We need an air shower with automatic roller doors, for customers who move goods from a store into a cleanroom and carry dust in with them. A trolley or two people go in at one end, get blown clean and leave at the other. The biggest load is 1.7 m wide, 1.7 m high and 1.4 m long, on small castors, so there can be no step. Plan on 120 machines a year. With everything that sticks out, it has to fit in 3.2 m width, 2.25 m length and 2.6 m height. Keep it below 650 kg, because it is craned in whole.

Both walls should blow at 22 m/s or more, with H14 air, and the customer wants to aim each jet by hand, at least 15 degrees any way. A door should open in 3 seconds, and never both at once. The cleanroom sits 15 Pa above the store. If the power fails, someone inside must get out with no more than 150 N of effort, and someone outside must be able to open a door standing on the floor. Doors to EN 12453, emergency stops to ISO 13850. The site gives us 380 V three-phase with neutral, fused at 16 A. It runs at 5 to 40 °C and the inside gets wiped with isopropanol. Filters and fans must come out from inside the tunnel. There is an aisle along one long side only, and the mains must be switched off from there with both doors shut.

We have a general metalworking shop with machining, cutting, forming, welding and coating, and regular suppliers for castings, forgings, plastics, rubber, extrusions, textiles, plating and electrical assembly.

# The design

**What the load and the room leave**

I take a passage 2000 wide and 2000 high with no floor, so castors stay on the customer's slab. Two walls 400 deep and a roof 160 high make a body 2800 x 1600 x 2160 mm. The door heads, control boxes and conduits must stay within what remains of the 3.2 x 2.25 x 2.6 m.

The cases that size things are the jet pressure, 15 Pa on a shut curtain, a person leaning on it, and the crane lift.

**Choices that shape the machine**

| Question | Taken | Alternative | Why it loses |
|---|---|---|---|
| Where the air is moved | four fans, one low in each wall module | one fan on the roof | four times the flow at the same tip speed needs a 500 wheel. Upright, its scroll is about 680 high: 2000 + 680 = 2680, over 2600. Laid flat, it is serviced from above |
| What carries the walls | folded shells with decks welded in | 40 x 40 x 2 tube frame under the same skins | 12.8 m a module at 2.4 kg/m adds 120 kg, which takes about 580 kg past 650 |
| Door drive | worm gearbox, motor hanging down | motor in line with the drum | the crank socket would face sideways 2250 up, instead of down at 2010 |
| Wind bars | 7075-T6 tube | 6063-T6 tube | a 100 N push gives 250 MPa, above 6063's yield |

**Air: four short loops**

Each module is its own circuit: return grille, prefilter, fan, pressure box, HEPA filter, clean chamber, eight nozzles. Depth is set in the fan bay: 42 in front of the motor, 213 of motor, 93 of scroll and 51 for the inlet make 399.

- Jets: 600 m³/h through eight 32 bores is 0.167 / (8 x 0.000804) = 25.9 m/s, which takes about 400 Pa.
- Filter: the H14 pack is rated 180 Pa at 1000 m³/h, so about 110 Pa here. Grille with prefilter and fan outlet are estimated at 60 and 130 Pa, 700 Pa in all.
- Fan: a 250 wheel with ten backward-curved blades at 2800 r/min, on a 0.37 kW motor. Its flow at 700 Pa is an estimate.
- Aim: each nozzle is a hollow ball of 72 diameter in a spun bowl. A rubber ring behind it holds the setting. It tilts 20 degrees all round.
- Seal: the HEPA gasket is 5 thick. Tubular spacers stop the clamps at 3.2, a squeeze of 36%.

**Doors: fast, soft and escapable**

The 0.8 fabric winds on a 76 drum. 3000 r/min over 15:1 turns it at 200 r/min. At a mean 1.29 degrees per mm that is 930 mm/s, or 2.2 s for 2000 mm plus ramps. The motor's 2.39 N·m gives 2.39 x 15 x 0.8 = 29 N·m, about 650 N of pull against some 100 N of beam, bars and fabric.

Two wind bars, 14 x 2 tube, hold each curtain against the room pressure. With 0.65 m of curtain each, 15 Pa loads a bar with 20 N and bends it by about 20 mm. The bars end short of the posts. Flat acetal tongues, 4 thick, run on between the brushes, and acetal funnels lead them back in if they are pushed out.

The bottom beam carries a contact edge and two flush pulls. Someone inside lifts the beam and slack fabric, not the drum. Outside, a brake lever and hand crank wind the door up: 2000 x 1.29 / 360 x 15 = about 108 turns. The crank's shutter opens a switch in the drive's safe-torque-off line.

At about 2200 up, the rolls lie below the 2.5 m up to which EN 12453 wants danger points guarded. Two folded angles on the ties of each door head therefore cover its roll in front, above and behind.

**Mains from the aisle**

The isolator and three breakers stand on the back of the mains plate and face out through a recess in the left wall. The knob ends 8.5 inside the wall's face, so a passing load does not knock it. One door drive runs at a time: 4 x 1.0 A of fans and 5.5 A make 9.5 A on the busiest phase.

**How the pieces are made at 120 a year**

Nearly everything large is sheet, which needs no tooling. Moulds and patterns go only where the shape pays for them.

| Pieces | Material | Process, and what it asks |
|---|---|---|
| Shells, decks, roof pans | DC01, 1.0 to 1.5 | laser, brake, powder; open sections, relieved corners |
| Stiles, panels, posts | 304, 1.0 to 1.5 | laser, brake, film left on |
| Roll hoods | 5052-H32, 1.0 | laser, one bend on the brake, left bare |
| Return doors | 304, 1.0 | turret punch for 1456 holes, levelled before folding |
| Nozzle bowls and balls | 304, 0.8 | spun, polished; the ball needs a split mandrel |
| Scroll wrap | DC01, 1.0 | strip rolled to two radii |
| Head plates, torque plates | S235, 6 | laser; head plates tapped, torque plates countersunk |
| Drum stubs | C45 | turned; keyseat milled in the drive stub |
| Gearbox mounts, end covers | 6061-T6 | turned, drilled in a jig; flats milled on the mounts |
| Bottom beams, HEPA bars | 6063-T6 | extruded, sawn, anodised; beams milled for pulls and sender |
| Control boxes and lids | A356 | sand-cast with draft, joint faces milled |
| Bar sliders | acetal | moulded, 960 a year |
| Curtains, bar pockets | coated fabric | cut, formed hot, high-frequency welded |

Bought: motors, worm gearboxes, flange bearings, encoders, filter packs, brushes, switchgear, sensors, conduits and latches.

**Order of assembly**

1. Weld and coat the modules. Stand them, bolt them together and bolt on the roof.
2. Screw in the four lifting posts between roof and walls.
3. Build each door head on the bench with drum, curtain, bars and beam. Fit posts, then the head, gearbox, motor, encoder, post covers and roll hoods.
4. Fit control boxes, fans, switchgear and conduits, and wire.
5. Clamp in the HEPA filters. Fit return doors, nozzle panels, covers and the switch recess.
6. Test fan direction, jets, filter leaks, earth, interlock and stops.

**Check against the brief**

| Target | Verdict |
|---|---|
| Load 1.7 x 1.7 x 1.4 m, no step | met: about 1970 between the fittings that stand out from the two walls; 1905 under the lower of the two raised doors; about 1640 between the wind bars of the shut curtains |
| 3.2 x 2.25 x 2.6 m | met: 2.86 x 2.0 x 2.35 m |
| 650 kg | walls 351, roof 64, doors 124 and controls 40 sum to about 580; to be weighed |
| Craned in whole | missed until the bars and welds under the eyes are checked for 3.2 kN, then to be tested: 580 x 9.81 / 4 = 1.4 kN an eye if all four share the load |
| 22 m/s | 25.9 by calculation, with clean filters and the estimated fan flow; the fan's curve must be measured before release, and the jets tested with loaded filters too |
| H14 | media chosen; leak test to be done |
| Aim 15 degrees | met: 20 |
| Open in 3 s | 2.2 s plus ramps; to be tested |
| One door at a time | interlocked by a board at each door; to be tested |
| 15 Pa | about 20 mm of bar bend; to be tested |
| Out with 150 N | estimated 100 N at most; to be tested |
| Opened from the floor | missed for a short person: the crank's grip ends about 1650 up, but the brake lever must be held aside at 2030 to 2125, a long reach. Before release, a sheathed cable must bring the brake's lever action down beside the crank's grip. To be tested: its pull and spring return, that a raised curtain does not run down on someone when it is pulled, and that the crank's tip alone pushes the shutter aside at 2010 |
| EN 12453, ISO 13850 | EN 12453 missed until the rolls are guarded from below too, and the closing force of the beams is still to be measured; ISO 13850 missed until the stop buttons have yellow behind them, not black tags or bare steel; their function to be tested |
| 16 A | met: 9.5 A |
| 5 to 40 °C, isopropanol | to be tested |
| Filters and fans out from inside | met: the 630 filter passes an opening 650 wide, the blower, 343 high, one of 355 |
| Switched off from the aisle | met with the left wall to the aisle: the knob is 1730 up in it |

Weak spots I accept or still owe:


- A push of about 120 N on a wind bar, or an estimated 150 Pa, draws its tongues out of the posts. The next opening winds them up, and the funnels should take them in again as the door shuts; to be tested.
- The ceiling conduit's lower coupling hangs to about 1950, below the roof.
- The lift needs levelled, vertical slings. If two eyes took everything, each would carry 2.8 kN, more than an M10 eye bolt's 2.3 kN. The lifting posts are therefore tapped above for M12 eye bolts, good for 3.3 kN each. Before any machine is craned, the bars and welds under them must be checked for 650 x 9.81 / 2 = 3.2 kN, the most that the weight limit allows.
- The HEPA gasket is squeezed less between the clamps, an estimated 28% at mid-side. If the leak test finds a leak there, it needs more clamps.
- Between each hood's lower tie and the curtain a slot of more than 70 stays open, through which a hand can reach the roll from below. A guard must close it before release. How near it may come to fabric that leaves the roll curled, or is pushed up slack by someone getting out, has to be found by trial.
- The model still lacks the brake lever's cable, the guard under the hoods and the yellow behind the stop buttons.

design.py (build123d, millimetres) builds the pieces and their assembly, and ends with product, the parts list, where each made piece names the folder of its shop programs. Its other words: bodies: what moves as one, the first standing still; joins: how the copies of a body hold; joints: a tree, each at 0 in the pose drawn; stops: copies that meet at the end of a range; couples: gears, screws, belts and cables; order: each copy with the way it comes from, and how far; show: about six seconds of the product at work; stands: false if it is held, hung or bolted down; mounted: what a wall, door or bench holds; slings: cloth or cord fast to two bodies; bends: pressed aside as the other moves; yearly: how many are made in a year; spec: the ratings, loads, sizes and flows of such a product; drives: what moves each axis; tools: tool points with their payload; harnesses: wires and cables with their ends, holds and runs, cut to length. Part 1 of 7:

FILE: design.py
"""Cargo air shower: four wall modules, a roof and two high-speed roller doors."""
import math

from build123d import *


# ---- Body. A wall module has its origin on the floor in the middle of its inner face; x runs into it.
PASSAGE_W, PASSAGE_H = 2000, 2000
WALL_D, MODULE_L, ROOF_H = 400, 800, 160
SHEET, THICK_SHEET = 1, 1.5  # bends have an inside radius of one thickness, unless another is named
SKIN_BEND, STILE_BEND = 5, 3  # the long corners of walls, roof and stiles
FLANGE, BEAD = 20, 8  # spot-welded flanges and fillets of sealant
STILE_W, STILE_RETURN, REBATE, LIP = 55, 65, 15, 20
SILL_H, HEAD_RAIL_H, GAP = 40, 55, 2
LOWER_JOINT, UPPER_JOINT = 435, 1625  # between return door, nozzle panel and upper cover
BODY_X = PASSAGE_W / 2 + WALL_D
END_Y = MODULE_L / 2
OPENING_Y = END_Y - STILE_W
PANEL_W = 2 * (OPENING_Y - GAP)
PANEL_H, PANEL_Z = UPPER_JOINT - LOWER_JOINT - GAP, (UPPER_JOINT + LOWER_JOINT) / 2
COVER_TOP, COVER_BOTTOM = PASSAGE_H - HEAD_RAIL_H - GAP, UPPER_JOINT + GAP / 2
COVER_Z = (COVER_TOP + COVER_BOTTOM) / 2
FAN_DECK_Z, TOP_DECK_Z = LOWER_JOINT + LIP, UPPER_JOINT - LIP
PANEL_GASKET, PANEL_SQUEEZE = 6, 2
DECK_SCREW_Y, STILE_SCREW_Z = 250, (800, 1200)  # panel screws, in the middle of the lips
PANEL_SCREWS = [(s * DECK_SCREW_Y, z) for z in (LOWER_JOINT + LIP / 2, UPPER_JOINT - LIP / 2) for s in (-1, 1)]
PANEL_SCREWS += [(s * (OPENING_Y - LIP / 2), z) for s in (-1, 1) for z in STILE_SCREW_Z]
COVER_SCREWS = [(s * DECK_SCREW_Y, z) for z in (UPPER_JOINT + LIP / 2, PASSAGE_H - HEAD_RAIL_H - LIP / 2) for s in (-1, 1)]
STANDOFF_D, CLINCH = 7.1, {6: 8.7, 8: 10.5}  # shanks of the M5 standoff and the self-clinching nuts
JOINT_BOLTS = [(80, 120), (340, 120), (80, 1030), (80, 1880), (340, 1880)]  # x, z
MAINS_X, SIGNAL_X, JOINT_PORT_Z, JOINT_PORT_D = 275, 175, 1680, 40  # the two ways of the wires from module to module
JOINT_PORTS = [(x, JOINT_PORT_Z) for x in (MAINS_X, SIGNAL_X)]
ROOF_BOLTS = [(x, s * (END_Y - STILE_W / 2 - SHEET)) for x in (45, 340) for s in (-1, 1)]
ROOF_PORTS, ROOF_PORT_D = [(80, -280), (80, 280)], 80
ANCHORS, ANCHOR_HOLE = [(90, -320), (90, 320)], 12  # for M10 floor anchors
LIFT_X, LIFT_EYES, LIFT_L = 210, 666, MODULE_L - 6  # for two M10 eye bolts over a wall module's centre of mass
LIFT_POST_D, LIFT_POST_L, LIFT_THREAD = 20, ROOF_H - SHEET, (25, 30)  # depths as tapped and as drilled
RISERS, RISER_D, RISER_WALL, RISER_Z = [(122, -345), (122, 345)], 25, 1.5, (420, 1620)  # wire pipes
RIB_W, RIB_H, RIB_FOOT, WALL_RIB_L = 40, 20, 15, 1080
SENSOR_Y, SENSOR_Z = END_Y - STILE_W / 2, PASSAGE_H / 2
BUTTON_RISE = 130  # the inside stop button stands so far above the sensors, and the exit button so far below
DECK_GLANDS, GLAND_HOLE = [(85, -370), (85, 370)], 16.2  # cables out of the clean chamber
DECK_TIE_Y, EARTH_STUD_X, TIE_MOUNT, TIE_MOUNT_H = 150, 220, 20, 4  # on the top deck
PLUG_TIE_Y, WALL_TIE_X, WALL_TIE_Z = 110, 180, (1740, 1910)  # before the sensors' plugs; for the roof's earth wire
DRIVE_TIE_Z = 300  # for the door drive's mains cable

# ---- HEPA filter 630 x 630 x 80
HEPA, HEPA_D, HEPA_X, HEPA_RIM, HEPA_WALL = 630, 80, 110, 15, 1.2
HEPA_GASKET, HEPA_SQUEEZE, HEPA_WINDOW = 5, 1.8, HEPA - 2 * HEPA_RIM - 4
FILTER_WALL_X = HEPA_X + HEPA_D + HEPA_GASKET - HEPA_SQUEEZE
SEAT_RAIL_W, SEAT_RAIL_H, SEAT_TUBE, SEAT_TUBE_WALL = 42, 25, (50, 20), 1.2  # the frame behind the gasket
SEAT_H, SEAT_RAIL_Z = HEPA_WINDOW + 2 * SEAT_RAIL_W, (HEPA_WINDOW + SEAT_RAIL_W) / 2
CLAMP_Y, CLAMP_Z, CLAMP_W, CLAMP_T = 250, HEPA / 2 + 12, 30, 4
SPACER_D, SPACER_WALL, SPACER_L = 10, 1.5, FILTER_WALL_X - HEPA_X
GUIDE_D, GUIDE_LEG, GUIDE_PLAY = 30, 50, 0.5

# ---- Nozzles
NOZZLE_COLUMNS, NOZZLE_ROWS, NOZZLE_PITCH_Y, NOZZLE_PITCH_Z = 2, 4, 400, 310
NOZZLE_FLANGE, NOZZLE_MOUTH, NOZZLE_HOLE, NOZZLE_T = 130, 104, 110, 0.8
BOWL_DEPTH, BOWL_FLOOR = 30, 100
BALL_R, BALL_DEPTH, SPOUT_L, NOZZLE_BORE, NOZZLE_TILT = 36, 44, 42, 32, 20
SPOUT_LIP, SPOUT_R = 2.5, 2
RING_BORE, RING_D, RING_LEGS, RING_LEG_W = 70, 78, 3, 12
RING_DEPTH = BALL_DEPTH + 14  # here the ball squeezes the lip of the ring's seal by 0.7

# ---- Return door
HINGE_D, HINGE_L, HINGE_LEAF, HINGE_T, HINGE_LUG, HINGE_X = 4, 660, 12.5, 0.8, 7, -0.5
RETURN_BOTTOM, RETURN_TOP = SILL_H + HINGE_D, LOWER_JOINT - GAP / 2
RETURN_Z = (RETURN_BOTTOM + RETURN_TOP) / 2
GRILLE_Z, GRILLE_HOLE, GRILLE_PITCH, GRILLE_COUNT = 198, 5, (8, 7), (56, 26)  # staggered rows, 35 % open
CORNER_NOTCH = 3  # from the door's sides
LATCH_Z, LATCH_BEZEL, LATCH_CUTOUT, LATCH_SPINDLE = 386, (26, 78), (20, 64), 18
PREFILTER, RETAINER_STUDS = (500, 230, 17), [(-260, 0), (260, 0)]

# ---- Fan. Its origin is the motor's flange face
FAN_X, FAN_Z = 255, 190
MOTOR_D, MOTOR_L, MOTOR_FLANGE, MOTOR_SPIGOT, MOTOR_PCD = 138, 213, 105, 70, 85  # IEC 71 B14
MOTOR_SHAFT, MOTOR_SHAFT_L, MOTOR_KEY, COWL_L = 14, 30, 5, 55
TERMINAL_BOX, TERMINAL_BOX_AT, MOTOR_SPOUT, MOTOR_WELL, SPOUT_TURN = 90, (0, 82, -108), 55, 40, 48
DRIVE_PLATE_T, SCROLL_W, INLET_PLATE_T = 3, 88, 2
SCROLL_BACK = DRIVE_PLATE_T + SCROLL_W
SCROLL_TOP_R, SCROLL_TOP_X, SCROLL_LOW_R = 146, -12, 176
SCROLL_LOW_X = SCROLL_TOP_X - SCROLL_TOP_R + SCROLL_LOW_R
OUTLET_L, OUTLET_Y, OUTLET_RIM, OUTLET_T = 120, 160, 22, 3
OUTLET_X = SCROLL_LOW_X + SCROLL_LOW_R - OUTLET_L / 2
TONGUE_X = OUTLET_X - OUTLET_L / 2
TONGUE_Y = math.sqrt(SCROLL_TOP_R ** 2 - (TONGUE_X - SCROLL_TOP_X) ** 2)
WRAP_END = math.degrees(math.acos((TONGUE_X - SHEET - SCROLL_TOP_X) / (SCROLL_TOP_R + SHEET)))  # where it meets the tongue
PORT_X = FAN_X + DRIVE_PLATE_T + SCROLL_W / 2
SLEEVE_Z = FAN_Z + OUTLET_Y + OUTLET_T
SLEEVE_H = FAN_DECK_Z - SHEET - SLEEVE_Z
OUTLET_SCREWS = [(a * (SCROLL_W + OUTLET_RIM) / 2, b * (OUTLET_L + OUTLET_RIM) / 2) for a in (-1, 1) for b in (-1, 1)]
WHEEL_D, WHEEL_EYE, WHEEL_T, WHEEL_Z, HUB_D, HUB_L = 250, 140, 2, 14, 40, 30.5
HUB_COLLAR, HUB_COLLAR_T, HUB_KEYWAY = 64, 5, MOTOR_SHAFT / 2 + 2.3
BLADES, BLADE_W, BLADE_T, BLADE_R, BLADE_SWEEP = 10, 40, 1.5, 110, 34  # backward curved
INLET_D, INLET_PCD, INLET_R = 284, 270, 25
SCROLL_FOOT, FAN_RAIL, FAN_RAIL_T, FAN_RAIL_X = 165, 40, 3, (145, 350)
MOUNT_X, MOUNT_Y, MOUNT_D, MOUNT_H, MOUNT_STUD = (170, 325), 187, 25, 20, 18
CHANNEL_W, CHANNEL_H, CHANNEL_T = 40, 25, 3
MOUNT_Z = THICK_SHEET + CHANNEL_H
FAN_RAIL_L, FAN_RAIL_MID = FAN_RAIL_X[1] - FAN_RAIL_X[0], sum(FAN_RAIL_X) / 2

# ---- Roof. Each half has its origin in the middle of its underside.
RAIL_H, RAIL_L, CROSS_BAR_W = 20, 2 * (BODY_X - FLANGE - 1), 65
ROOF_RIB_X = (-800, -210, 210, 800)
RIDGE_X = (300, 900)  # each half has nuts on one side of its middle, and bolts on the other
LAMP_L, LAMP_D, LAMP_AXIS, LAMP_HOLES = 540, 40, 32, (420, 62)
SUPPLY_ENTRY, RIDGE_PORT_Z, RAIL_TIE_X, RIB_TIE_Y = (-1185, -200), 110, (-870, -580, -290, 290, 580, 870), 200
LINTEL_Z, LINTEL_L, LINTEL_SCREWS, LINTEL_PITCH = 2130, 1990, 5, 470  # the brush behind the curtain
HANGER_W, HANGER_L, HANGER_SLOT, CLIP_W, CLIP_T, CLIP_REACH = 20, 160, 45, 12, 2, 20  # they carry the ceiling conduit

# ---- Roller door, as it stands at the front
FACE = -MODULE_L
POST_W, POST_D, POST_H, POST_RETURN, POST_LAP, POST_BEND = 100, 76, 2150, 22, 26, 3
POST_BOLT_X, POST_BOLT_Z, POST_SCREW_Z = 76, (300, 800, 1300, 1805), (150, 750, 1350, 2000)
POST_SIDE, POST_SCREW_Y = POST_W - THICK_SHEET, 15 - POST_D
BRUSH_L = 2110
FUNNEL = [(15, 0), (5, 20), (26, 65)]  # foot, throat and mouth of an entry guide: from the curtain's plane, and above the brush
FUNNEL_BACK, FUNNEL_T, FUNNEL_R, FUNNEL_SCREWS = 32, 8, 20, [(24, 10), (24, 30)]
CLEAT_W, CLEAT_D, CLEAT_H, CLEAT_T, CLEAT_Z = 38, 46, 80, 3, 1835
CLEAT_WALL_HOLE, CLEAT_POST_HOLE, CLEAT_PITCH = 24, 30, 40
ZED_FOOT, ZED_LIP, ZED_H, ZED_Z, ZED_TAPER = 70, 65, 65, 1887, (45, 28)  # the bracket that reaches over the right post's face
ZED_HOLE, ZED_CORNER = 50, 6
CURTAIN_Y, CURTAIN_W, CURTAIN_T = FACE - POST_D / 2, 2108, 0.8  # the roll ends short of the bearings' grub screws
DRUM_D, DRUM_WALL, DRUM_L = 76, 2, CURTAIN_W + 4
ROLL_TURNS, DEAD_TURNS, ROLL_PITCH = 8, 2, 0.85  # the dead ones stay on the drum when the door is shut
ROLL_START, ROLL_END, STRIP_BOW = 110, -170, 20  # angles of the upper panel's ends; the radius on which it passes the strip
ROLL_R = DRUM_D / 2 + ROLL_TURNS * ROLL_PITCH + CURTAIN_T
DRUM_Y, DRUM_Z = CURTAIN_Y - CURTAIN_T / 2 - ROLL_R, 2250
SEAM_LAP, HEM_BEND = 20, 1
HEM_FLAP = 45  # above the cord
WIND_BAR_D, WIND_BAR_WALL, WIND_BAR_L, WIND_BAR_TURNS = 14, 2, 1960, (5, 7)  # and the turns that carry them
POCKET_R, POCKET_FLAP, POCKET_EYE = (WIND_BAR_D + 0.1) / 2, 16, 6
SLIDER_L, SLIDER_W, SLIDER_T, SLIDER_EDGE = 50, 24, 4, 3  # the tongue at a bar's end
SLIDER_PLUG, SLIDER_CORE, SLIDER_WALL, SLIDER_GUSSET, SLIDER_SCREW = (WIND_BAR_D - 2 * WIND_BAR_WALL - 0.2, 20), 4.4, 3, 10, 13
DISC_X, DISC_T, DISC_PLAY, DISC_WELDS, STUB_D, JOURNAL_D = (840, 1040), 6, 0.4, 3, 25, 20
SHAFT_PLAY, EDGE_BREAK = 0.02, 0.5
DRUM_FLOAT = 3  # between the idle stub's shoulder and its bearing; the drive stub's shoulder places the drum
STRIP_W, STRIP_T, STRIP_SCREWS, STRIP_PITCH, STRIP_CLEAR = 16, 3, 7, 300, 4.8  # holes ISO 273 coarse
HEAD_PLATE_T, HEAD_PLATE_D, HEAD_H, HEAD_CORNER = 6, 172, 200, 17
HEAD_X = PASSAGE_W / 2 + POST_SIDE - THICK_SHEET - HEAD_PLATE_T  # inner face of a head plate
TAIL_Y, TAIL_W, TAIL_L, TAIL_SCREW_Z = -26, 40, 100, (2070, 2130)  # the plate's tail in the post
TIE, TIE_WALL, TIE_PLUG_T = 40, 1.2, 6
TIES = [(-51, 80), (-51, -80), (62, 80)]  # y, z from the drum's axis
HOOD_H, HOOD_TOP, HOOD_L, HOOD_SCREWS, HOOD_PITCH = 194, 56, 2 * HEAD_X - 2, 4, 640  # two angles meet above the roll
BEARING_BOLTS, BEARING_FLANGE, BEARING_H = 90, 12, 33.3  # UCFL204
GEARBOX_X, GEARBOX_SIDE, GEARBOX_HUB, GEARBOX_BORE, GEARBOX_KEY = -1180, 34, 78, 18, 6  # worm gearbox 040
GEARBOX_SPIGOT, GEARBOX_PCD, WORM_OFFSET, WORM_FLANGE, GEAR_RATIO = 60, 75, 40, 90, 15
WORM_CASE, OIL_PLUG = 52, (14, 4)
TORQUE_PLATE, TORQUE_BOLTS, TORQUE_NUT_HOLE = (152, 96, 6), (120, 64), 24
BUSH_D, BUSH_BORE, BUSH_FLANGE, BUSH_FLANGE_T, BUSH_COLLAR = 16, 10, 22, 3, (20, 1.5)
BUSH_L = TORQUE_PLATE[2] + 2 * BUSH_FLANGE_T
TORQUE_X = -HEAD_X - HEAD_PLATE_T - BUSH_FLANGE_T - TORQUE_PLATE[2]  # outer face of the torque plate
GEARBOX_MOUNT_D, GEARBOX_MOUNT_FLATS, GEARBOX_MOUNT_L = 92, 70, TORQUE_X - GEARBOX_X - GEARBOX_SIDE
GEARBOX_MOUNT_WAIST, GEARBOX_MOUNT_RIM = 89, 7
SERVO, SERVO_L, SERVO_PCD, SERVO_SHAFT, SERVO_FLANGE, SERVO_CAP = 80, 150, 90, 19, 8, 10
BRAKE_LEVER, BRAKE_PIVOT, BRAKE_SWING = (10, 100, 2.5), (21, -130), 30
CRANK_HEX, CRANK_TIP, CRANK_D, CRANK_L, CRANK_THROW, CRANK_GRIP = 8, 15, 10, 250, 50, (20, 90)
SHUTTER_W, SHUTTER_PIVOT, SHUTTER_SWING = 24, 24, 60  # over the crank's socket
MOTOR_LEAD_Z = -70  # the lead leaves the motor toward the wall
MOTOR_TIE, ENCODER_TIES = (-1170, 1820), [(-1225, 1900), (-1180, 1670)]  # x, z of the ties that keep their cables on the wall
CRANK_Y, CRANK_Z, CRANK_OUT, CRANK_CLIP_Z = -14, 1300, 12, (1180, 1280)  # where it hangs beside the right post
ENCODER_D, ENCODER_L, ENCODER_BORE, ENCODER_HOLES, ENCODER_COLLAR = 38, 20, 8, 46, (20, 6)
END_COVER_D, END_COVER_T, END_COVER_BOSS, END_COVER_H, END_COVER_BORE, END_COVER_RECESS = 86, 5, 63, 10, 32, (GEARBOX_SPIGOT + 0.2, 3.2)
KEY_L, KEY_DEPTH = 56, 3.5
BEAM_L, BEAM_H, BEAM_T, BEAM_WALL, SEAL_H, SEAL_W = PASSAGE_W - 2, 70, 24, 2, 50, 22
BEAM_HOLLOW, CORD_D, CORD_Z = (7, 56), 6, 63
GROOVE_D, GROOVE_SHIFT, GROOVE_THROAT, BEAD_SCREW_X = 9, 0.5, 3.8, BEAM_L / 2 - 35  # the screws push the bead under the lip
SEAL_WALL, SEAL_NECK, SEAL_FOOT, SEAL_PLAY = 1.5, 2.5, (14, 2), 0.4  # the T by which the seal hangs in the beam
SEAL_SQUEEZE = 3  # on the floor, before the shoes meet their stops
CORD_Y = -(CORD_D + CURTAIN_T) / 2
OPEN = {"front": 1950, "rear": 1905}  # the seals above the floor
SHOE_PLUG, SHOE_NECK, SHOE_TIP = -46, (-6, 9), 33  # x from the beam's end
SHOE_TENON, SHOE_TONGUE, SHOE_HEAD = BEAM_T - 2 * BEAM_WALL - 0.3, 4, POST_D - 6  # thicknesses
SHOE_Z, SHOE_SCREWS, SHOE_ROOT = (BEAM_HOLLOW[0] + 1, BEAM_HOLLOW[1] - 1), [(-20, 20), (-20, 43)], 6.5
STOP_X, STOP_W, STOP_REACH, STOP_T = 25, 30, 20, 3
GRIP, GRIP_D, GRIP_WALL, GRIP_RIM, GRIP_BARB = (100, 28), 16, 1.2, (5, 0.8), 0.6  # flush pulls in the inside of the beam
GRIP_X, GRIP_Z, WINDOW_R, WINDOW_PLAY = 250, 38, 5.5, 0.2
SENDER, SENDER_WINDOW, SENDER_HOLES, SENDER_Z = (50, 24, 8), (30, 20), 42, 22  # its case lies inside the beam
LEAD_PORT, LEAD_X = 6, BEAM_L / 2 - 70  # the way of the contact edge's lead
SENDER_X = LEAD_X - 110  # near the port, so that the lead passes no pull
EYE, EYE_X, EYE_Z, EYE_HOLES = (42, 48.5, 15.6), 46, 220, [(13, -18.5), (13, 18.5)]

# ---- Door control box. Its origin is the middle of its back; z points out of the lid, y up.
BOX_X, BOX_Z = -1245, 1253
BOX_FLANGE, BOX_BODY, BOX_D, BOX_FLANGE_T, BOX_WALL, DRAFT = (240, 315), (200, 275), 128, 12, 6, 1.5
LID_DOME, LID_H = (198, 274), 37
LID_SCREWS = [(x, y) for x in (-110, 110) for y in (-147, -74, 0, 74, 147)] + [(x, y) for x in (-37, 37) for y in (-147, 147)]
BOX_SCREWS = [(x, y) for x in (-70, 70) for y in (-112, 112)]
BUTTON_PITCH, BUTTON_Y = 53, -82
LID_HINGE_Y, LID_HINGE_L, LID_HINGE_PITCH = 112, 40, 24
ENTRY_Y, ENTRY_Z, ENTRY_PAD, CAST_FILLET, SPOT_FACE, SPOT_FACE_D = -142, 45, 50, 3, 1.5, 12
BOARD_THREAD, HINGE_THREAD = (8, 10), (9, 12)  # depths as tapped and as drilled
BOARD, BOARD_Y, BOARD_Z, BOARD_HOLES = (130, 110, 1.6), 30, 16, (120, 100)  # the door's interlock board
BOARD_CORNER, BOARD_HOLE = 2, 3.2

# ---- Door drive, on the outer wall of the fan bay under its control box
DRIVE, DRIVE_Y, DRIVE_Z, DRIVE_HOLES = (150, 160, 66), 300, 290, (136, 120)
BRACKET_H, BRACKET_T, BRACKET_FOOT = 16, 2, 20

# ---- Conduits and cable entries
CONDUIT, SMALL_CONDUIT = (25, 23, 19), (20, 18, 14)  # thread, hose, bore
UNION_L, UNION_SOCKET, UNION_THREAD, COUPLING_L = 70, 25, 9, 100
COUPLING_SEAL = 17
ELBOW_X, ELBOW_Z, ELBOW_OUT, ELBOW_LEG, ELBOW_LEAN = -1250, 380, 26, 20, 15
CEILING_END_Z = (1780, 1705)  # the ceiling conduit's unions in the left and right upper bays
SPARE_X = -1304
GLAND_X, GLAND_Z = (-1120, -1150, -1180), 70
SUPPLY_CABLE, MOTOR_CABLE, FAN_CABLE, SIGNAL_CABLE = 11, 9.5, 7, 5.5

# ---- Switchgear: mains in the left front upper bay, 24 V in the left rear one. A plate's origin is the middle of its face
GEAR_X, GEAR_PLATE, GEAR_SCREWS = 298, (636, 270, 2), (612, 246)
GEAR_ANGLE, GEAR_ANGLE_T, GEAR_ANGLE_Z = 25, 3, (TOP_DECK_Z + SHEET - COVER_Z, PASSAGE_H - SHEET - COVER_Z)
DIN_W, DIN_H, DIN_L, DIN_SCREWS, DIN_PITCH = 35, 7.5, 590, 5, 140
DUCT_W, DUCT_H, DUCT_Y, DUCT_SLOTS, DUCT_SLOT, DUCT_PITCH = 40, 60, 112, 29, 12, 20
DUCT_EDGE = DUCT_Y - DUCT_W / 2
SCREEN_CUTOUT, SCREEN_BEZEL, SCREEN_D, SCREEN_SCREWS = (123, 99), (141, 116), 33, [(-45, 0), (45, 0)]
VOICE_Y, VOICE_D, BARREL_L = -200, 64, 30
SWITCH_Y, SWITCH_Z, SWITCH_RAIL_L = 190, 1730, 200  # main switch and breakers stand on the back of the mains plate, and face out of the left wall
SWITCH_PAN, SWITCH_PAN_SCREWS, PLATE_PORT = (220, 140, 47), (244, 100), (-180, 45)  # their recess, and the way of their wires through the plate
SWITCH_HUB, SWITCH_SOCKET, HANDLE_PLATE, HANDLE_H = 14, 15, 44, 12
SWITCHGEAR = {  # width, height, depth, height of the nose, depth of the shoulders, terminals in a row
    "Earth terminal": (5.2, 47.7, 42, 33, 31.5, 1),
    "Earth block": (27, 47.7, 42, 33, 31.5, 6),
    "Isolator": (48, 68, 56, 45, 44, 4),
    "Fan breaker": (53.4, 85, 68, 45, 44, 3),
    "Door breaker": (17.8, 85, 68, 45, 44, 2),
    "Control breaker": (17.8, 85, 68, 45, 44, 2),
    "Power supply": (40, 125, 113, 110, 100, 4),
    "Safety relay": (45, 100, 115, 80, 95, 8),
    "Controller": (110, 100, 70, 60, 55, 16),
    "Contactor": (45, 58, 73, 35, 51, 5),
    "Overload relay": (45, 70, 73, 40, 51, 5),
    "Terminal": (31.2, 47.7, 42, 33, 31.5, 6),
    "Rail end clamp": (6, 45, 28, 45, 20, 0),
}
RAIL_ROWS = {
    "left front": ["Rail end clamp", "Power supply", *["Contactor"] * 2, "Earth terminal", "Terminal", "Earth terminal",
                   *["Overload relay", "Earth terminal"] * 4, "Earth block", "Terminal", "Rail end clamp"],
    "left rear": ["Rail end clamp", *["Terminal"] * 10, "Safety relay", "Controller", "Rail end clamp"],
}
ROW_MIDDLE = {"left front": 71, "left rear": 0}
SWITCH_ROW = ["Rail end clamp", "Door breaker", "Fan breaker", "Control breaker", "Isolator", "Earth terminal", "Rail end clamp"]

CLEAR = {3: 3.4, 4: 4.5, 5: 5.5, 6: 6.6, 8: 9, 10: 11, 12: 13.5}
PITCH = {3: 0.5, 4: 0.7, 5: 0.8, 6: 1, 8: 1.25, 10: 1.5, 12: 1.75, 16: 1.5, 18: 1, 20: 1.5, 22: 1, 25: 1.5}
SINK = {4: 8.96, 6: 13.44}  # countersinks for ISO 10642
PILOT = {2.9: 2.3, 4.2: 3.3}  # for tapping screws
X, Y, Z = Vector(1, 0, 0), Vector(0, 1, 0), Vector(0, 0, 1)
CUT = Mode.SUBTRACT


# ======== Features that many pieces share ========

def at(point, way=Z, across=None):
    """A place whose z points along way."""
    return Location(Plane(origin=point, x_dir=across, z_dir=way))


def corners(size, x=0, y=0):
    return [(x + a * size[0] / 2, y + b * size[1] / 2) for a in (-1, 1) for b in (-1, 1)]


def polar(r, angle):
    return r * math.cos(math.radians(angle)), r * math.sin(math.radians(angle))


def ring_of(d, count=4, start=45):
    return [polar(d / 2, start + 360 * k / count) for k in range(count)]


def row_of(count, pitch):
    return [(k - (count - 1) / 2) * pitch for k in range(count)]


def along_rail(row):
    """The middle of each unit, where they stand side by side."""
    widths = [SWITCHGEAR[kind][0] for kind in row]
    return [sum(widths[:k]) + (width - sum(widths)) / 2 for k, width in enumerate(widths)]


def block(xs, ys, zs, mode=Mode.ADD):
    with Locations(tuple(sum(span) / 2 for span in (xs, ys, zs))):
        Box(*(abs(b - a) for a, b in (xs, ys, zs)), mode=mode)


def rod(d, z0, z1, places=((0, 0),), mode=Mode.ADD):
    with Locations(*places):
        with Locations((0, 0, (z0 + z1) / 2)):
            Cylinder(d / 2, abs(z1 - z0), mode=mode)


def holes(d, places, reach=4):
    """Holes that reach so far to both sides of their places."""
    rod(d, -reach, reach, places, CUT)


def drill(pattern, reach=4):
    """A pattern lists diameters, each with the places of its holes; their z points out of the face."""
    for d, places in pattern:
        holes(d, places, reach)


def tap(pattern, depth, drilled):
    """Blind threads over their tapping holes."""
    for d, places in pattern:
        holes(d, places, depth)
        holes(d - PITCH[d], places, drilled)


def button_holes(barrel, places):
    """With the notch that keeps a button from turning, IEC 60947-5-1."""
    return [(3.2, [place * Pos(0, barrel / 2 + 0.35, 0) for place in places]), (barrel + 0.5, places)]


def slab(size, z0, z1, r=0, places=((0, 0),), mode=Mode.ADD, taper=0):
    with BuildSketch(Plane.XY.offset(z0)) as outline:
        with Locations(*places):
            RectangleRounded(size[0], size[1], r) if r else Rectangle(size[0], size[1])
    extrude(outline.sketch, z1 - z0, taper=taper, mode=mode)


def hexagon(flats, z0, z1, mode=Mode.ADD):
    with BuildSketch(Plane.XY.offset(z0)) as outline:
        RegularPolygon(flats / 2, 6, major_radius=False)
    extrude(outline.sketch, z1 - z0, mode=mode)


def folded(plane, points, t, radius=None):
    """The section of bent sheet: points run along one face, and the metal lies to their left."""
    face = [Vector(p) for p in points]
    ways = [(b - a).normalized() for a, b in zip(face, face[1:])]
    lefts = [Z.cross(w) for w in ways]
    back = [p + (a + b) * (t / (1 + a.dot(b))) for p, a, b in zip(face, lefts[:1] + lefts, lefts + lefts[-1:])]
    with BuildSketch(plane) as section:
        Polygon(*face, *back[::-1], align=None)
        for k in range(1, len(face) - 1):
            inner, outer = (back[k], face[k]) if ways[k - 1].cross(ways[k]).Z > 0 else (face[k], back[k])
            fillet(section.vertices().sort_by_distance(inner)[0], radius or t)
            fillet(section.vertices().sort_by_distance(outer)[0], (radius or t) + t)
    return section.sketch


def flange(a, b, height, t, rim=0):
    """Folds a flange up (or down, if height is negative) from the edge a to b; the flat lies left of it, its outer face on z = 0. A rim turns outward."""
    along = Vector(b) - Vector(a)
    out = along.normalized().cross(Z)
    plane = Plane(origin=a, x_dir=out, z_dir=out.cross(Z * height))
    section = [(-t, 0), (2 * t, 0), (2 * t, abs(height)), *([(2 * t + rim, abs(height))] if rim else [])]
    extrude(folded(plane, section, t), along.length, dir=along.normalized())


def tray(w, h, depth, t=SHEET, relief=SHEET / 2, rim=0):
    """A sheet with its face on z = 0 and four flanges; the corners are relieved."""
    x, y = w / 2 - 2 * t, h / 2 - 2 * t
    block((-x, x), (-y, y), (0, t))
    for s in (-1, 1):
        flange((s * x, s * (relief - y)), (s * x, s * (y - relief)), depth, t, rim)
        flange((s * (x - relief), s * y), (s * (relief - x), s * y), depth, t, rim)


def channel(w, h, length, t):
    """A folded channel along y with its back on z = 0."""
    extrude(folded(Plane.XZ, [(-w / 2, h), (-w / 2, 0), (w / 2, 0), (w / 2, h)], t), length / 2, both=True)


def hat(length):
    """A stiffening rib along y with its feet on z = 0."""
    x, toe, top = RIB_W / 2 - SHEET, RIB_W / 2 + RIB_FOOT, RIB_H - SHEET
    extrude(folded(Plane.XZ, [(-toe, 0), (-x, 0), (-x, top), (x, top), (x, 0), (toe, 0)], SHEET), length / 2, both=True)


# ======== Wall module ========

def on_end(side, points):
    return [at((x, side * END_Y, z), Y * side) for x, z in points]


def in_module(x):
    """From the front door's x to the left module's."""
    return -x - PASSAGE_W / 2


CLEAT_ROWS = [CLEAT_Z + z for z in row_of(2, CLEAT_PITCH)]
POST_NUTS, CLEAT_NUTS = [(POST_BOLT_X, z) for z in POST_BOLT_Z], [(POST_SIDE + CLEAT_WALL_HOLE, z) for z in CLEAT_ROWS]
ZED_NUTS = [(POST_W + ZED_HOLE, ZED_Z + z) for z in row_of(2, CLEAT_PITCH)]
BOX_NUTS = [(in_module(BOX_X + x), BOX_Z + y) for x, y in BOX_SCREWS]


def door_holes(side, bracket_nuts):
    """The nuts are captive, so that a door comes off without opening the clean chamber."""
    return [(CLINCH[8], on_end(side, POST_NUTS)), (CLINCH[6], on_end(side, bracket_nuts))]


PLAIN_SHELL_HOLES = door_holes(-1, ZED_NUTS) + [(CLINCH[8], on_end(1, JOINT_BOLTS))]
CONTROL_SHELL_HOLES = door_holes(1, CLEAT_NUTS) + [(CLINCH[6], on_end(1, BOX_NUTS)), (CLEAR[8], on_end(-1, JOINT_BOLTS))]
SWITCH_FACE = at((WALL_D, SWITCH_Y, SWITCH_Z), X, Y)
PAN_SCREWS = [SWITCH_FACE * Pos(p) for p in corners(SWITCH_PAN_SCREWS)]
POWER_SHELL_HOLES = CONTROL_SHELL_HOLES + [(CLINCH[6], PAN_SCREWS)]
LIP_HOLES = [(STANDOFF_D, [at((REBATE, OPENING_Y - LIP / 2, z - PASSAGE_H / 2), -X) for z in STILE_SCREW_Z])]
SENSOR_HOLE = [(18.5, [at((0, SENSOR_Y, 0), -X)])]
STOP_HOLE = button_holes(16, [at((0, SENSOR_Y, BUTTON_RISE), -X, -Y)])  # for the inside stop button or the exit button


def shell(door_side, pattern):
    """Outer wall and both ends, folded from one sheet."""
    extrude(folded(Plane.XY, [(SHEET, -END_Y), (WALL_D, -END_Y), (WALL_D, END_Y), (SHEET, END_Y)], SHEET, SKIN_BEND), PASSAGE_H, dir=Z)
    drill(pattern)
    holes(JOINT_PORT_D, on_end(-door_side, JOINT_PORTS))


def make_plain_shell():
    with BuildPart() as piece:
        shell(-1, PLAIN_SHELL_HOLES)
    return piece.part


def box_shell(pattern):
    """Its door end carries a control box and takes in the door's cables."""
    shell(1, pattern)
    holes(CONDUIT[0] + 0.4, on_end(1, [(in_module(ELBOW_X), ELBOW_Z)]))
    holes(GLAND_HOLE, on_end(1, [(in_module(SPARE_X), ELBOW_Z)] + [(in_module(x), GLAND_Z) for x in GLAND_X]))


def make_control_shell():
    with BuildPart() as piece:
        box_shell(CONTROL_SHELL_HOLES)
    return piece.part


def make_power_shell():
    with BuildPart() as piece:
        box_shell(POWER_SHELL_HOLES)
        with BuildSketch(Plane(SWITCH_FACE)):
            RectangleRounded(SWITCH_PAN[0] + 2 * SHEET, SWITCH_PAN[1] + 2 * SHEET, 3)  # for the switch pan
        extrude(amount=-SHEET, mode=CUT)
    return piece.part


def stile(pattern):
    """Face and reveal, with a return that is spot-welded inside the shell. It serves either way up."""
    edge = END_Y - SHEET
    section = [(STILE_RETURN, edge), (0, edge), (0, OPENING_Y), (REBATE - SHEET, OPENING_Y)]
    with BuildPart() as piece:
        extrude(folded(Plane.XY, section, SHEET, STILE_BEND), PASSAGE_H / 2, both=True)
        drill(pattern)
    return piece.part


def make_stile():
    return stile([])


def make_sensor_stile():
    return stile(SENSOR_HOLE)


def make_button_stile():
    return stile(STOP_HOLE)


def make_stile_lip():
    """The panels close on this angle, which is spot-welded inside the stile's reveal"""
    back = OPENING_Y + SHEET
    with BuildPart() as piece:
        extrude(folded(Plane.XY, [(SHEET + STILE_BEND, back), (REBATE, back), (REBATE, OPENING_Y - LIP)], SHEET), PASSAGE_H / 2, both=True)
        drill(LIP_HOLES)
    return piece.part


def deck(front, t=SHEET):
    """A shelf across the module. Its front flange is the lip behind the panels, and its ears close the hollow stiles."""
    x0, x1, y = REBATE + 2 * t, WALL_D - SHEET - 2 * t, END_Y - SHEET - 2 * t
    side, lip_y, start, relief = math.copysign(FLANGE, front), OPENING_Y - LIP - 0.5, STILE_RETURN + 1, SKIN_BEND - 2 * t
    thick = (0, math.copysign(t, front))
    block((x0, x1), (-y, y), thick)
    for s in (-1, 1):
        block((2 * SHEET, x0), (s * (OPENING_Y + 2 * SHEET + 0.5), s * y), thick)
    flange((x0, lip_y), (x0, -lip_y), front, t)
    flange((start, -y), (x1 - relief, -y), side, t)
    flange((x1, relief - y), (x1, y - relief), side, t)
    flange((x1 - relief, y), (start, y), side, t)


def standoff_holes(screws, deck_z):
    holes(STANDOFF_D, [at((REBATE, y, z - deck_z), X) for y, z in screws])


def make_floor_pan():
    with BuildPart() as piece:
        deck(SILL_H + LIP, THICK_SHEET)
        holes(ANCHOR_HOLE, ANCHORS)
    return piece.part


def make_fan_deck():
    with BuildPart() as piece:
        deck(-2 * LIP)
        slab((SCROLL_W, OUTLET_L), -2, 2, 2, [(PORT_X, OUTLET_X)], CUT)
        holes(CLEAR[5], [(PORT_X + x, OUTLET_X + y) for x, y in OUTLET_SCREWS])
        holes(RISER_D + 0.2, RISERS)
        standoff_holes(PANEL_SCREWS[:2], FAN_DECK_Z)
    return piece.part


def make_top_deck():
    with BuildPart() as piece:
        deck(2 * LIP)
        holes(RISER_D + 0.2, RISERS)
        holes(GLAND_HOLE, DECK_GLANDS)
        holes(6, [(EARTH_STUD_X, 0)])
        standoff_holes(PANEL_SCREWS[2:4] + COVER_SCREWS[:2], TOP_DECK_Z)
    return piece.part


def make_top_pan():
    with BuildPart() as piece:
        deck(-HEAD_RAIL_H - LIP)
        holes(CLEAR[6], ROOF_BOLTS)
        holes(ROOF_PORT_D, ROOF_PORTS)
        holes(CLEAR[10], [(LIFT_X, y) for y in row_of(2, LIFT_EYES)])
        standoff_holes(COVER_SCREWS[2:], PASSAGE_H)
    return piece.part


def make_sill():
    with BuildPart() as piece:
        tray(SILL_H, 2 * OPENING_Y, REBATE)
    return piece.part


def make_head_rail():
    with BuildPart() as piece:
        tray(HEAD_RAIL_H, 2 * OPENING_Y, REBATE)
    return piece.part


def make_filter_wall():
    with BuildPart() as piece:
        tray(MODULE_L - 2 * SHEET, TOP_DECK_Z - FAN_DECK_Z, FLANGE)
        slab((HEPA_WINDOW,) * 2, -1, 2, 5, mode=CUT)
        holes(CLEAR[6], corners((2 * CLAMP_Y, 2 * CLAMP_Z)))
    return piece.part


def make_seat_rail():
    """It backs the filter wall above or below the window, and carries the clamps' nuts."""
    with BuildPart() as piece:
        channel(SEAT_RAIL_W, SEAT_RAIL_H, HEPA_WINDOW, THICK_SHEET)
        holes(CLINCH[6], [(CLAMP_Z - SEAT_RAIL_Z, y) for y in row_of(2, 2 * CLAMP_Y)])
    return piece.part


def box_tube(size, wall, length):
    with BuildPart() as piece:
        with BuildSketch():
            RectangleRounded(*size, 2 * wall)
            RectangleRounded(size[0] - 2 * wall, size[1] - 2 * wall, wall, mode=CUT)
        extrude(amount=length / 2, both=True)
    return piece.part


def make_seat_upright():
    """It backs the filter wall beside the window; the gasket bends it by 0.15."""
    return box_tube(SEAT_TUBE, SEAT_TUBE_WALL, SEAT_H)


def make_wall_rib():
    with BuildPart() as piece:
        hat(WALL_RIB_L)
    return piece.part


def make_riser_pipe():
    with BuildPart() as piece:
        with BuildSketch():
            Circle(RISER_D / 2)
            Circle(RISER_D / 2 - RISER_WALL, mode=CUT)
        extrude(amount=RISER_Z[1] - RISER_Z[0])
    return piece.part


def steel_channel(length, hole, places):
    """Along x, with its back on z = 0."""
    with BuildPart() as piece:
        with BuildSketch(Plane.YZ):
            Rectangle(CHANNEL_W, CHANNEL_H, align=(Align.CENTER, Align.MIN))
            with Locations((0, CHANNEL_T)):
                Rectangle(CHANNEL_W - 2 * CHANNEL_T, CHANNEL_H, align=(Align.CENTER, Align.MIN), mode=CUT)
        extrude(amount=length / 2, both=True)
        holes(hole, [(x, 0) for x in places])
    return piece.part


def make_base_channel():
    return steel_channel(FAN_RAIL_L, 6, [x - FAN_RAIL_MID for x in MOUNT_X])  # tapped M6


def make_lifting_bar():
    return steel_channel(LIFT_L, CLEAR[10], row_of(2, LIFT_EYES))


LIFT_POST_HOLES = [(10, [at((0, 0, 0), -Z)]), (12, [at((0, 0, LIFT_POST_L))])]  # tapped M10 below and M12 above


def make_lifting_post():
    """It ties the roof's corner to a lifting bar. Eye bolts take the place of the four screws above to lift the machine whole."""
    with BuildPart() as piece:
        rod(LIFT_POST_D, 0, LIFT_POST_L)
        tap(LIFT_POST_HOLES, *LIFT_THREAD)
    return piece.part


def make_chamber_sealant():
    """Fillets of silicone along the clean chamber's seams: round the filter wall, and where both decks meet shell and stiles."""
    wall, lip, reveal, high = END_Y - SHEET, REBATE + SHEET, OPENING_Y + 2 * SHEET, TOP_DECK_Z - FAN_DECK_Z
    half = [(FILTER_WALL_X, wall), (SHEET, wall), (SHEET, reveal), (lip, reveal)]
    with BuildSketch() as plan:
        Polygon(*half, *[(x, -y) for x, y in half[::-1]], align=None)
    with BuildPart() as room:
        extrude(plan.sketch, high)
        chamfer(room.edges().filter_by(Plane.XY) + room.edges().filter_by(Axis.Z).group_by(Axis.X)[-1], BEAD)
    with BuildPart() as piece:
        extrude(plan.sketch, high)
        add(room.part, mode=CUT)
        block((0, lip + BEAD), (LIP - OPENING_Y, OPENING_Y - LIP), (0, high), CUT)
        for s in (-1, 1):
            block((0, STILE_RETURN), (s * wall, s * (wall - SHEET)), (0, high), CUT)
        fillet(piece.edges().filter_by(Axis.Z).group_by(Axis.X)[0], STILE_BEND)
    return piece.part


def make_deck_sealant():
    """The same round the three walls of the pressure box."""
    start, back, wall = FILTER_WALL_X + FLANGE, WALL_D - SHEET, END_Y - SHEET
    with BuildPart() as piece:
        with BuildLine():
            Polyline((start, -wall), (back, -wall), (back, wall), (start, wall))
        with BuildSketch(Plane.YZ.offset(start)):
            Polygon((-wall, 0), (BEAD - wall, 0), (-wall, BEAD), align=None)
        sweep(transition=Transition.RIGHT)
        slab((2 * back, 2 * wall), 0, BEAD, SKIN_BEND, mode=Mode.INTERSECT)
    return piece.part


# ======== Filters ========

def make_hepa_bar():
    """One side of the filter's frame: a mitred channel with its back on y = 0. The mitres are bonded with the potting's polyurethane."""
    with BuildPart() as piece:
        with BuildSketch():
            Trapezoid(HEPA, HEPA_RIM, 45, align=(Align.CENTER, Align.MIN))
        extrude(amount=HEPA_D)
        block((-HEPA, HEPA), (HEPA_WALL, 2 * HEPA_RIM), (HEPA_WALL, HEPA_D - HEPA_WALL), CUT)
    return piece.part


def make_hepa_pack():
    """Pleated glass-fibre paper in its rim of potting, which fills the frame from flange to flange and seals its corners; one pleat in eight is drawn"""
    size, inner, pleats, margin, paper = HEPA - 2 * HEPA_WALL, HEPA - 2 * HEPA_RIM, 24, 10, 6
    crests = [(inner * (k / (2 * pleats) - 0.5), margin if k % 2 else HEPA_D - margin - paper) for k in range(2 * pleats + 1)]
    with BuildPart() as piece:
        slab((size, size), HEPA_WALL, HEPA_D - HEPA_WALL)
        slab((inner, inner), 0, HEPA_D, mode=CUT)
        with BuildSketch(Plane.XZ):
            Polygon(*crests, *[(x, z + paper) for x, z in crests[::-1]], align=None)
        extrude(amount=inner / 2, both=True)
    return piece.part


def make_hepa_gasket():
    with BuildPart() as piece:
        slab((HEPA, HEPA), 0, HEPA_GASKET, 2)
        slab((HEPA - 2 * HEPA_RIM,) * 2, 0, HEPA_GASKET, 2, mode=CUT)
    return piece.part


def make_filter_guide():
    """One stands on the filter wall below the filter and one above; their legs embrace its corners."""
    edge = HEPA / 2 + GUIDE_PLAY
    with BuildPart() as piece:
        extrude(folded(Plane.XY, [(edge, GUIDE_LEG - edge), (edge, -edge), (-edge, -edge), (-edge, GUIDE_LEG - edge)], THICK_SHEET), GUIDE_D, dir=Z)
    return piece.part


def make_filter_clamp():
    """Its toe lies on the filter's frame, and its heel stands on the filter wall."""
    toe, heel = CLAMP_Z - HEPA / 2 + HEPA_RIM - 2, 26
    with BuildPart() as piece:
        extrude(folded(Plane.YZ, [(-toe, -CLAMP_T), (heel, -CLAMP_T), (heel, SPACER_L)], CLAMP_T), CLAMP_W / 2, both=True)
        holes(CLEAR[6], [(0, 0)])
    return piece.part


def make_clamp_spacer():
    """The clamp comes tight on this tube when the gasket is squeezed by 36 %."""
    return washer(SPACER_D - 2 * SPACER_WALL, SPACER_D, SPACER_L)


def make_prefilter():
    w, h, t = PREFILTER
    with BuildPart() as piece:
        slab((w, h), 0, t)
        for z in (0, t - 3):
            slab((w - 30, h - 30), z, z + 3, mode=CUT)  # the fleece lies deep in its frame
    return piece.part


def make_prefilter_retainer():
    w, h, _ = PREFILTER
    with BuildPart() as piece:
        slab((w + 40, h), 0, THICK_SHEET, 5)
        slab((w / 2 - 20, h - 30), 0, THICK_SHEET, 5, [(x, 0) for x in row_of(2, w / 2 - 10)], CUT)
        holes(CLEAR[5], RETAINER_STUDS)
    return piece.part


# ======== Panels and nozzles ========

NOZZLES = [(y, z) for y in row_of(NOZZLE_COLUMNS, NOZZLE_PITCH_Y) for z in row_of(NOZZLE_ROWS, NOZZLE_PITCH_Z)]


def make_nozzle_panel():
    """Its flanges press into the gasket; the standoffs stop it."""
    with BuildPart() as piece:
        tray(PANEL_W, PANEL_H, REBATE - PANEL_GASKET + PANEL_SQUEEZE)
        holes(NOZZLE_HOLE, NOZZLES)
        holes(CLEAR[5], [(y, z - PANEL_Z) for y, z in PANEL_SCREWS])
    return piece.part


def make_panel_gasket():
    w, h = 2 * (OPENING_Y - SHEET), UPPER_JOINT - LOWER_JOINT
    with BuildPart() as piece:
        slab((w, h), 0, PANEL_GASKET, 1)
        slab((2 * (OPENING_Y - LIP), h - 2 * LIP), 0, PANEL_GASKET, 3, mode=CUT)
        holes(STANDOFF_D + 0.4, [(y, z - PANEL_Z) for y, z in PANEL_SCREWS], 2 * PANEL_GASKET)
    return piece.part


def make_nozzle_bowl():
    """The flange lies on the panel's face (z = 0); the rim of the hole in its floor is the ball's seat."""
    seat = math.sqrt(BALL_R ** 2 - (BALL_DEPTH - BOWL_DEPTH) ** 2) + 0.05
    profile = [(NOZZLE_FLANGE / 2, 0), (NOZZLE_MOUTH / 2 + NOZZLE_T, 0), (BOWL_FLOOR / 2 + NOZZLE_T, BOWL_DEPTH), (seat, BOWL_DEPTH)]
    with BuildPart() as piece:
        revolve(folded(Plane.XZ, profile, NOZZLE_T, 2), Axis.Z)
    return piece.part


def make_nozzle_ball():
    """A hollow ball about the origin, open behind, that runs out toward -z in a conical spout with a turned-in lip."""
    root, mouth = -48, 44  # latitudes at which the sphere ends
    outer, inner, bore = BALL_R, BALL_R - NOZZLE_T, NOZZLE_BORE / 2
    outer_lip, inner_lip = (bore + SPOUT_LIP + 0.7 * NOZZLE_T, -SPOUT_L), (bore + SPOUT_LIP, NOZZLE_T - SPOUT_L)
    with BuildPart() as piece:
        with BuildSketch(Plane.XZ) as wall:
            with BuildLine():
                ThreePointArc(polar(outer, mouth), (outer, 0), polar(outer, root))
                Polyline(polar(outer, root), outer_lip, (bore, outer_lip[1]), (bore, inner_lip[1]), inner_lip, polar(inner, root))
                ThreePointArc(polar(inner, root), (inner, 0), polar(inner, mouth))
                Line(polar(inner, mouth), polar(outer, mouth))
            make_face()
            fillet(wall.vertices().sort_by_distance(inner_lip)[0], SPOUT_R)
            fillet(wall.vertices().sort_by_distance(outer_lip)[0], SPOUT_R + NOZZLE_T)
        revolve(axis=Axis.Z)
    return piece.part


def make_nozzle_ring():
    """The feet of its legs are spot-welded to the back of the bowl (z = 0); the seal is then pushed into its bore, and presses the ball on its seat."""
    high, leg = RING_DEPTH - BOWL_DEPTH, RING_D / 2 + 2
    with BuildPart() as piece:
        rod(RING_D, high, high + SHEET)
        for k in range(RING_LEGS):
            plane = Plane.XZ.rotated((0, 0, 90 + 360 * k / RING_LEGS))
            extrude(folded(plane, [(RING_BORE / 2 - 2, high), (leg, high), (leg, 0), (BOWL_FLOOR / 2, 0)], SHEET), RING_LEG_W / 2, both=True)
        holes(RING_BORE, [(0, 0, high)])
    return piece.part


def cover():
    tray(PANEL_W, COVER_TOP - COVER_BOTTOM, REBATE - SHEET)
    holes(CLEAR[5], [(y, z - COVER_Z) for y, z in COVER_SCREWS])


def make_upper_cover():
    with BuildPart() as piece:
        cover()
    return piece.part

def make_switch_pan():
    """A recess in the outer wall. The fronts of main switch and breakers stand through its floor, which covers their terminals."""
    with BuildPart() as piece:
        tray(*SWITCH_PAN, rim=FLANGE + 2 * SHEET)
        slab((sum(SWITCHGEAR[kind][0] for kind in SWITCH_ROW[1:-2]) + GAP, SWITCHGEAR["Isolator"][3] + GAP), -1, 2, 1, mode=CUT)  # DIN 43880
        holes(CLEAR[6], [(x, y, SWITCH_PAN[2]) for x, y in corners(SWITCH_PAN_SCREWS)])
    return piece.part


def make_screen_cover():
    with BuildPart() as piece:
        cover()
        slab(SCREEN_CUTOUT, -1, 2, 1, mode=CUT)
        holes(22.5, [(VOICE_Y, 0)])
    return piece.part


GRILLE_HOLES = [(x + (0.5 - k % 2) * GRILLE_PITCH[0] / 2, y + GRILLE_Z - RETURN_Z)
                for k, y in enumerate(row_of(GRILLE_COUNT[1], GRILLE_PITCH[1])) for x in row_of(GRILLE_COUNT[0], GRILLE_PITCH[0])]
STUD_HOLES = [(5, [(x, y + GRILLE_Z - RETURN_Z) for x, y in RETAINER_STUDS])]


def return_tray():
    w, h = PANEL_W, RETURN_TOP - RETURN_BOTTOM
    with BuildPart() as piece:
        tray(w, h, REBATE - SHEET)
        slab((2 * CORNER_NOTCH,) * 2, 0, REBATE, 0, corners((w, h)), CUT)
        slab(LATCH_CUTOUT, 0, SHEET, 0, [(0, LATCH_Z - RETURN_Z)], CUT)
        drill(STUD_HOLES)
    return piece.part


def make_return_door():
    """The prefilter lies behind its perforated field."""
    field = Pos(0, GRILLE_Z - RETURN_Z) * Wire.make_rect(*PREFILTER[:2])
    grille = Face(field, [Pos(x, y) * Wire.make_circle(GRILLE_HOLE / 2) for x, y in GRILLE_HOLES])
    with BuildPart() as piece:
        add(return_tray())
        extrude(Face(field), SHEET, dir=Z, mode=CUT)
        add(Solid.extrude(grille, Z * SHEET))
    return piece.part


def hinge_leaf(side):
    """Half of a piano hinge along y: the lower leaf (side -1) carries the pin, and the lugs on which the open door lands."""
    knuckles, r = 11, HINGE_D / 2
    step = HINGE_L / knuckles
    own, other = (row_of(knuckles, step)[k::2] for k in ((0, 1) if side < 0 else (1, 0)))
    with BuildPart() as piece:
        block((0, HINGE_LEAF), (-HINGE_L / 2, HINGE_L / 2), (side * r, side * (r - HINGE_T)))
        rod(HINGE_D, 0.1 - step / 2, step / 2 - 0.1, [at((0, y, 0), Y) for y in own])
        slab((HINGE_D + 1, step + 0.2), -HINGE_D, HINGE_D, 0, [(0, y) for y in other], CUT)
        if side < 0:
            slab((HINGE_LUG, step - 2), -HINGE_X - HINGE_T, -HINGE_X, 0, [(HINGE_T - r - HINGE_LUG / 2, y) for y in own])
        rod(HINGE_D - 2 * HINGE_T - (0.1 if side < 0 else 0), -HINGE_L / 2, HINGE_L / 2, [at((0, 0, 0), Y)], Mode.ADD if side < 0 else CUT)
    return piece.part


def make_latch_housing():
    with BuildPart() as piece:
        slab(LATCH_BEZEL, -2, 0, 8)
        slab((LATCH_CUTOUT[0] - 0.2, LATCH_CUTOUT[1] - 0.2), 0, REBATE - 1, 1)
        holes(8.1, [(0, LATCH_SPINDLE)], 20)
    return piece.part


def make_latch_lever():
    with BuildPart() as piece:
        slab((16, 60), -7, -2.1, 7, [(0, -22)])
        rod(8, -3, REBATE - 0.9)
        slab((5, 5), REBATE - 0.9, REBATE + SHEET + 2.5)
    return piece.part


def make_latch_tongue():
    """It sits on the spindle's square and grips behind the fan deck's flange."""
    grip = REBATE + SHEET
    with BuildPart() as piece:
        rod(12, REBATE - 0.9, grip)
        slab((14, 30), grip, grip + 2.5, 4, [(0, 8)])
        slab((5, 5), 0, 2 * grip, mode=CUT)
    return piece.part


# ======== Fan ========

MOTOR_ENTRY = Pos(TERMINAL_BOX_AT) * Rot(0, 180 - SPOUT_TURN, 0) * Pos(0, 0, MOTOR_SPOUT)


def make_fan_motor():
    front, back = -37, COWL_L - MOTOR_L  # the finned part
    with BuildPart() as piece:
        with BuildSketch(Plane.XY.offset(back)):
            Circle(MOTOR_D / 2 - 8)
            with PolarLocations(MOTOR_D / 2 - 6, 24):
                Rectangle(12, 2.5)
        extrude(amount=front - back)
        rod(MOTOR_D - 6, front - 16, front)
        rod(MOTOR_FLANGE, front, 0)
        rod(MOTOR_SPIGOT, 0, 2.5)
        rod(MOTOR_SPIGOT - 20, -1, 3, mode=CUT)
        rod(TERMINAL_BOX, -36, 22, [at(TERMINAL_BOX_AT, Y)])
        rod(TERMINAL_BOX + 6, 22, 30, [at(TERMINAL_BOX_AT, Y)])
        rod(30, -20, 0, [MOTOR_ENTRY])
        rod(SMALL_CONDUIT[0], -MOTOR_WELL, 0, [MOTOR_ENTRY], CUT)
        holes(6, ring_of(MOTOR_PCD), 11)
        rod(MOTOR_SHAFT + 3.1, -MOTOR_L, 0, mode=CUT)
    return piece.part


def make_fan_motor_cowl():
    with BuildPart() as piece:
        rod(MOTOR_D, 0, COWL_L)
        fillet(piece.edges().group_by(Axis.Z)[0], 16)
        offset(amount=-1.5, openings=piece.faces().sort_by(Axis.Z)[-1])
        with BuildSketch():
            for r in (48, 38, 28, 18):
                Circle(r)
                Circle(r - 6, mode=CUT)
            with PolarLocations(0, 2, 45, 180):
                Rectangle(MOTOR_D, 5, mode=CUT)
        extrude(amount=2, mode=CUT)
    return piece.part


def make_fan_motor_shaft():
    with BuildPart() as piece:
        rod(MOTOR_SHAFT + 3, 15 - MOTOR_L, 0)
        rod(MOTOR_SHAFT, 0, MOTOR_SHAFT_L)
        block((-MOTOR_KEY / 2, MOTOR_KEY / 2), (4, MOTOR_SHAFT / 2 + 2), (5, MOTOR_SHAFT_L - 5))
        rod(5, MOTOR_SHAFT_L - 12, MOTOR_SHAFT_L, mode=CUT)
        rod(28, 15 - MOTOR_L, COWL_L - MOTOR_L - 0.1)
        with Locations((0, 0, 30 - MOTOR_L)):
            with PolarLocations(30, 5):
                Box(44, 2, 22)  # its cooling fan
    return piece.part
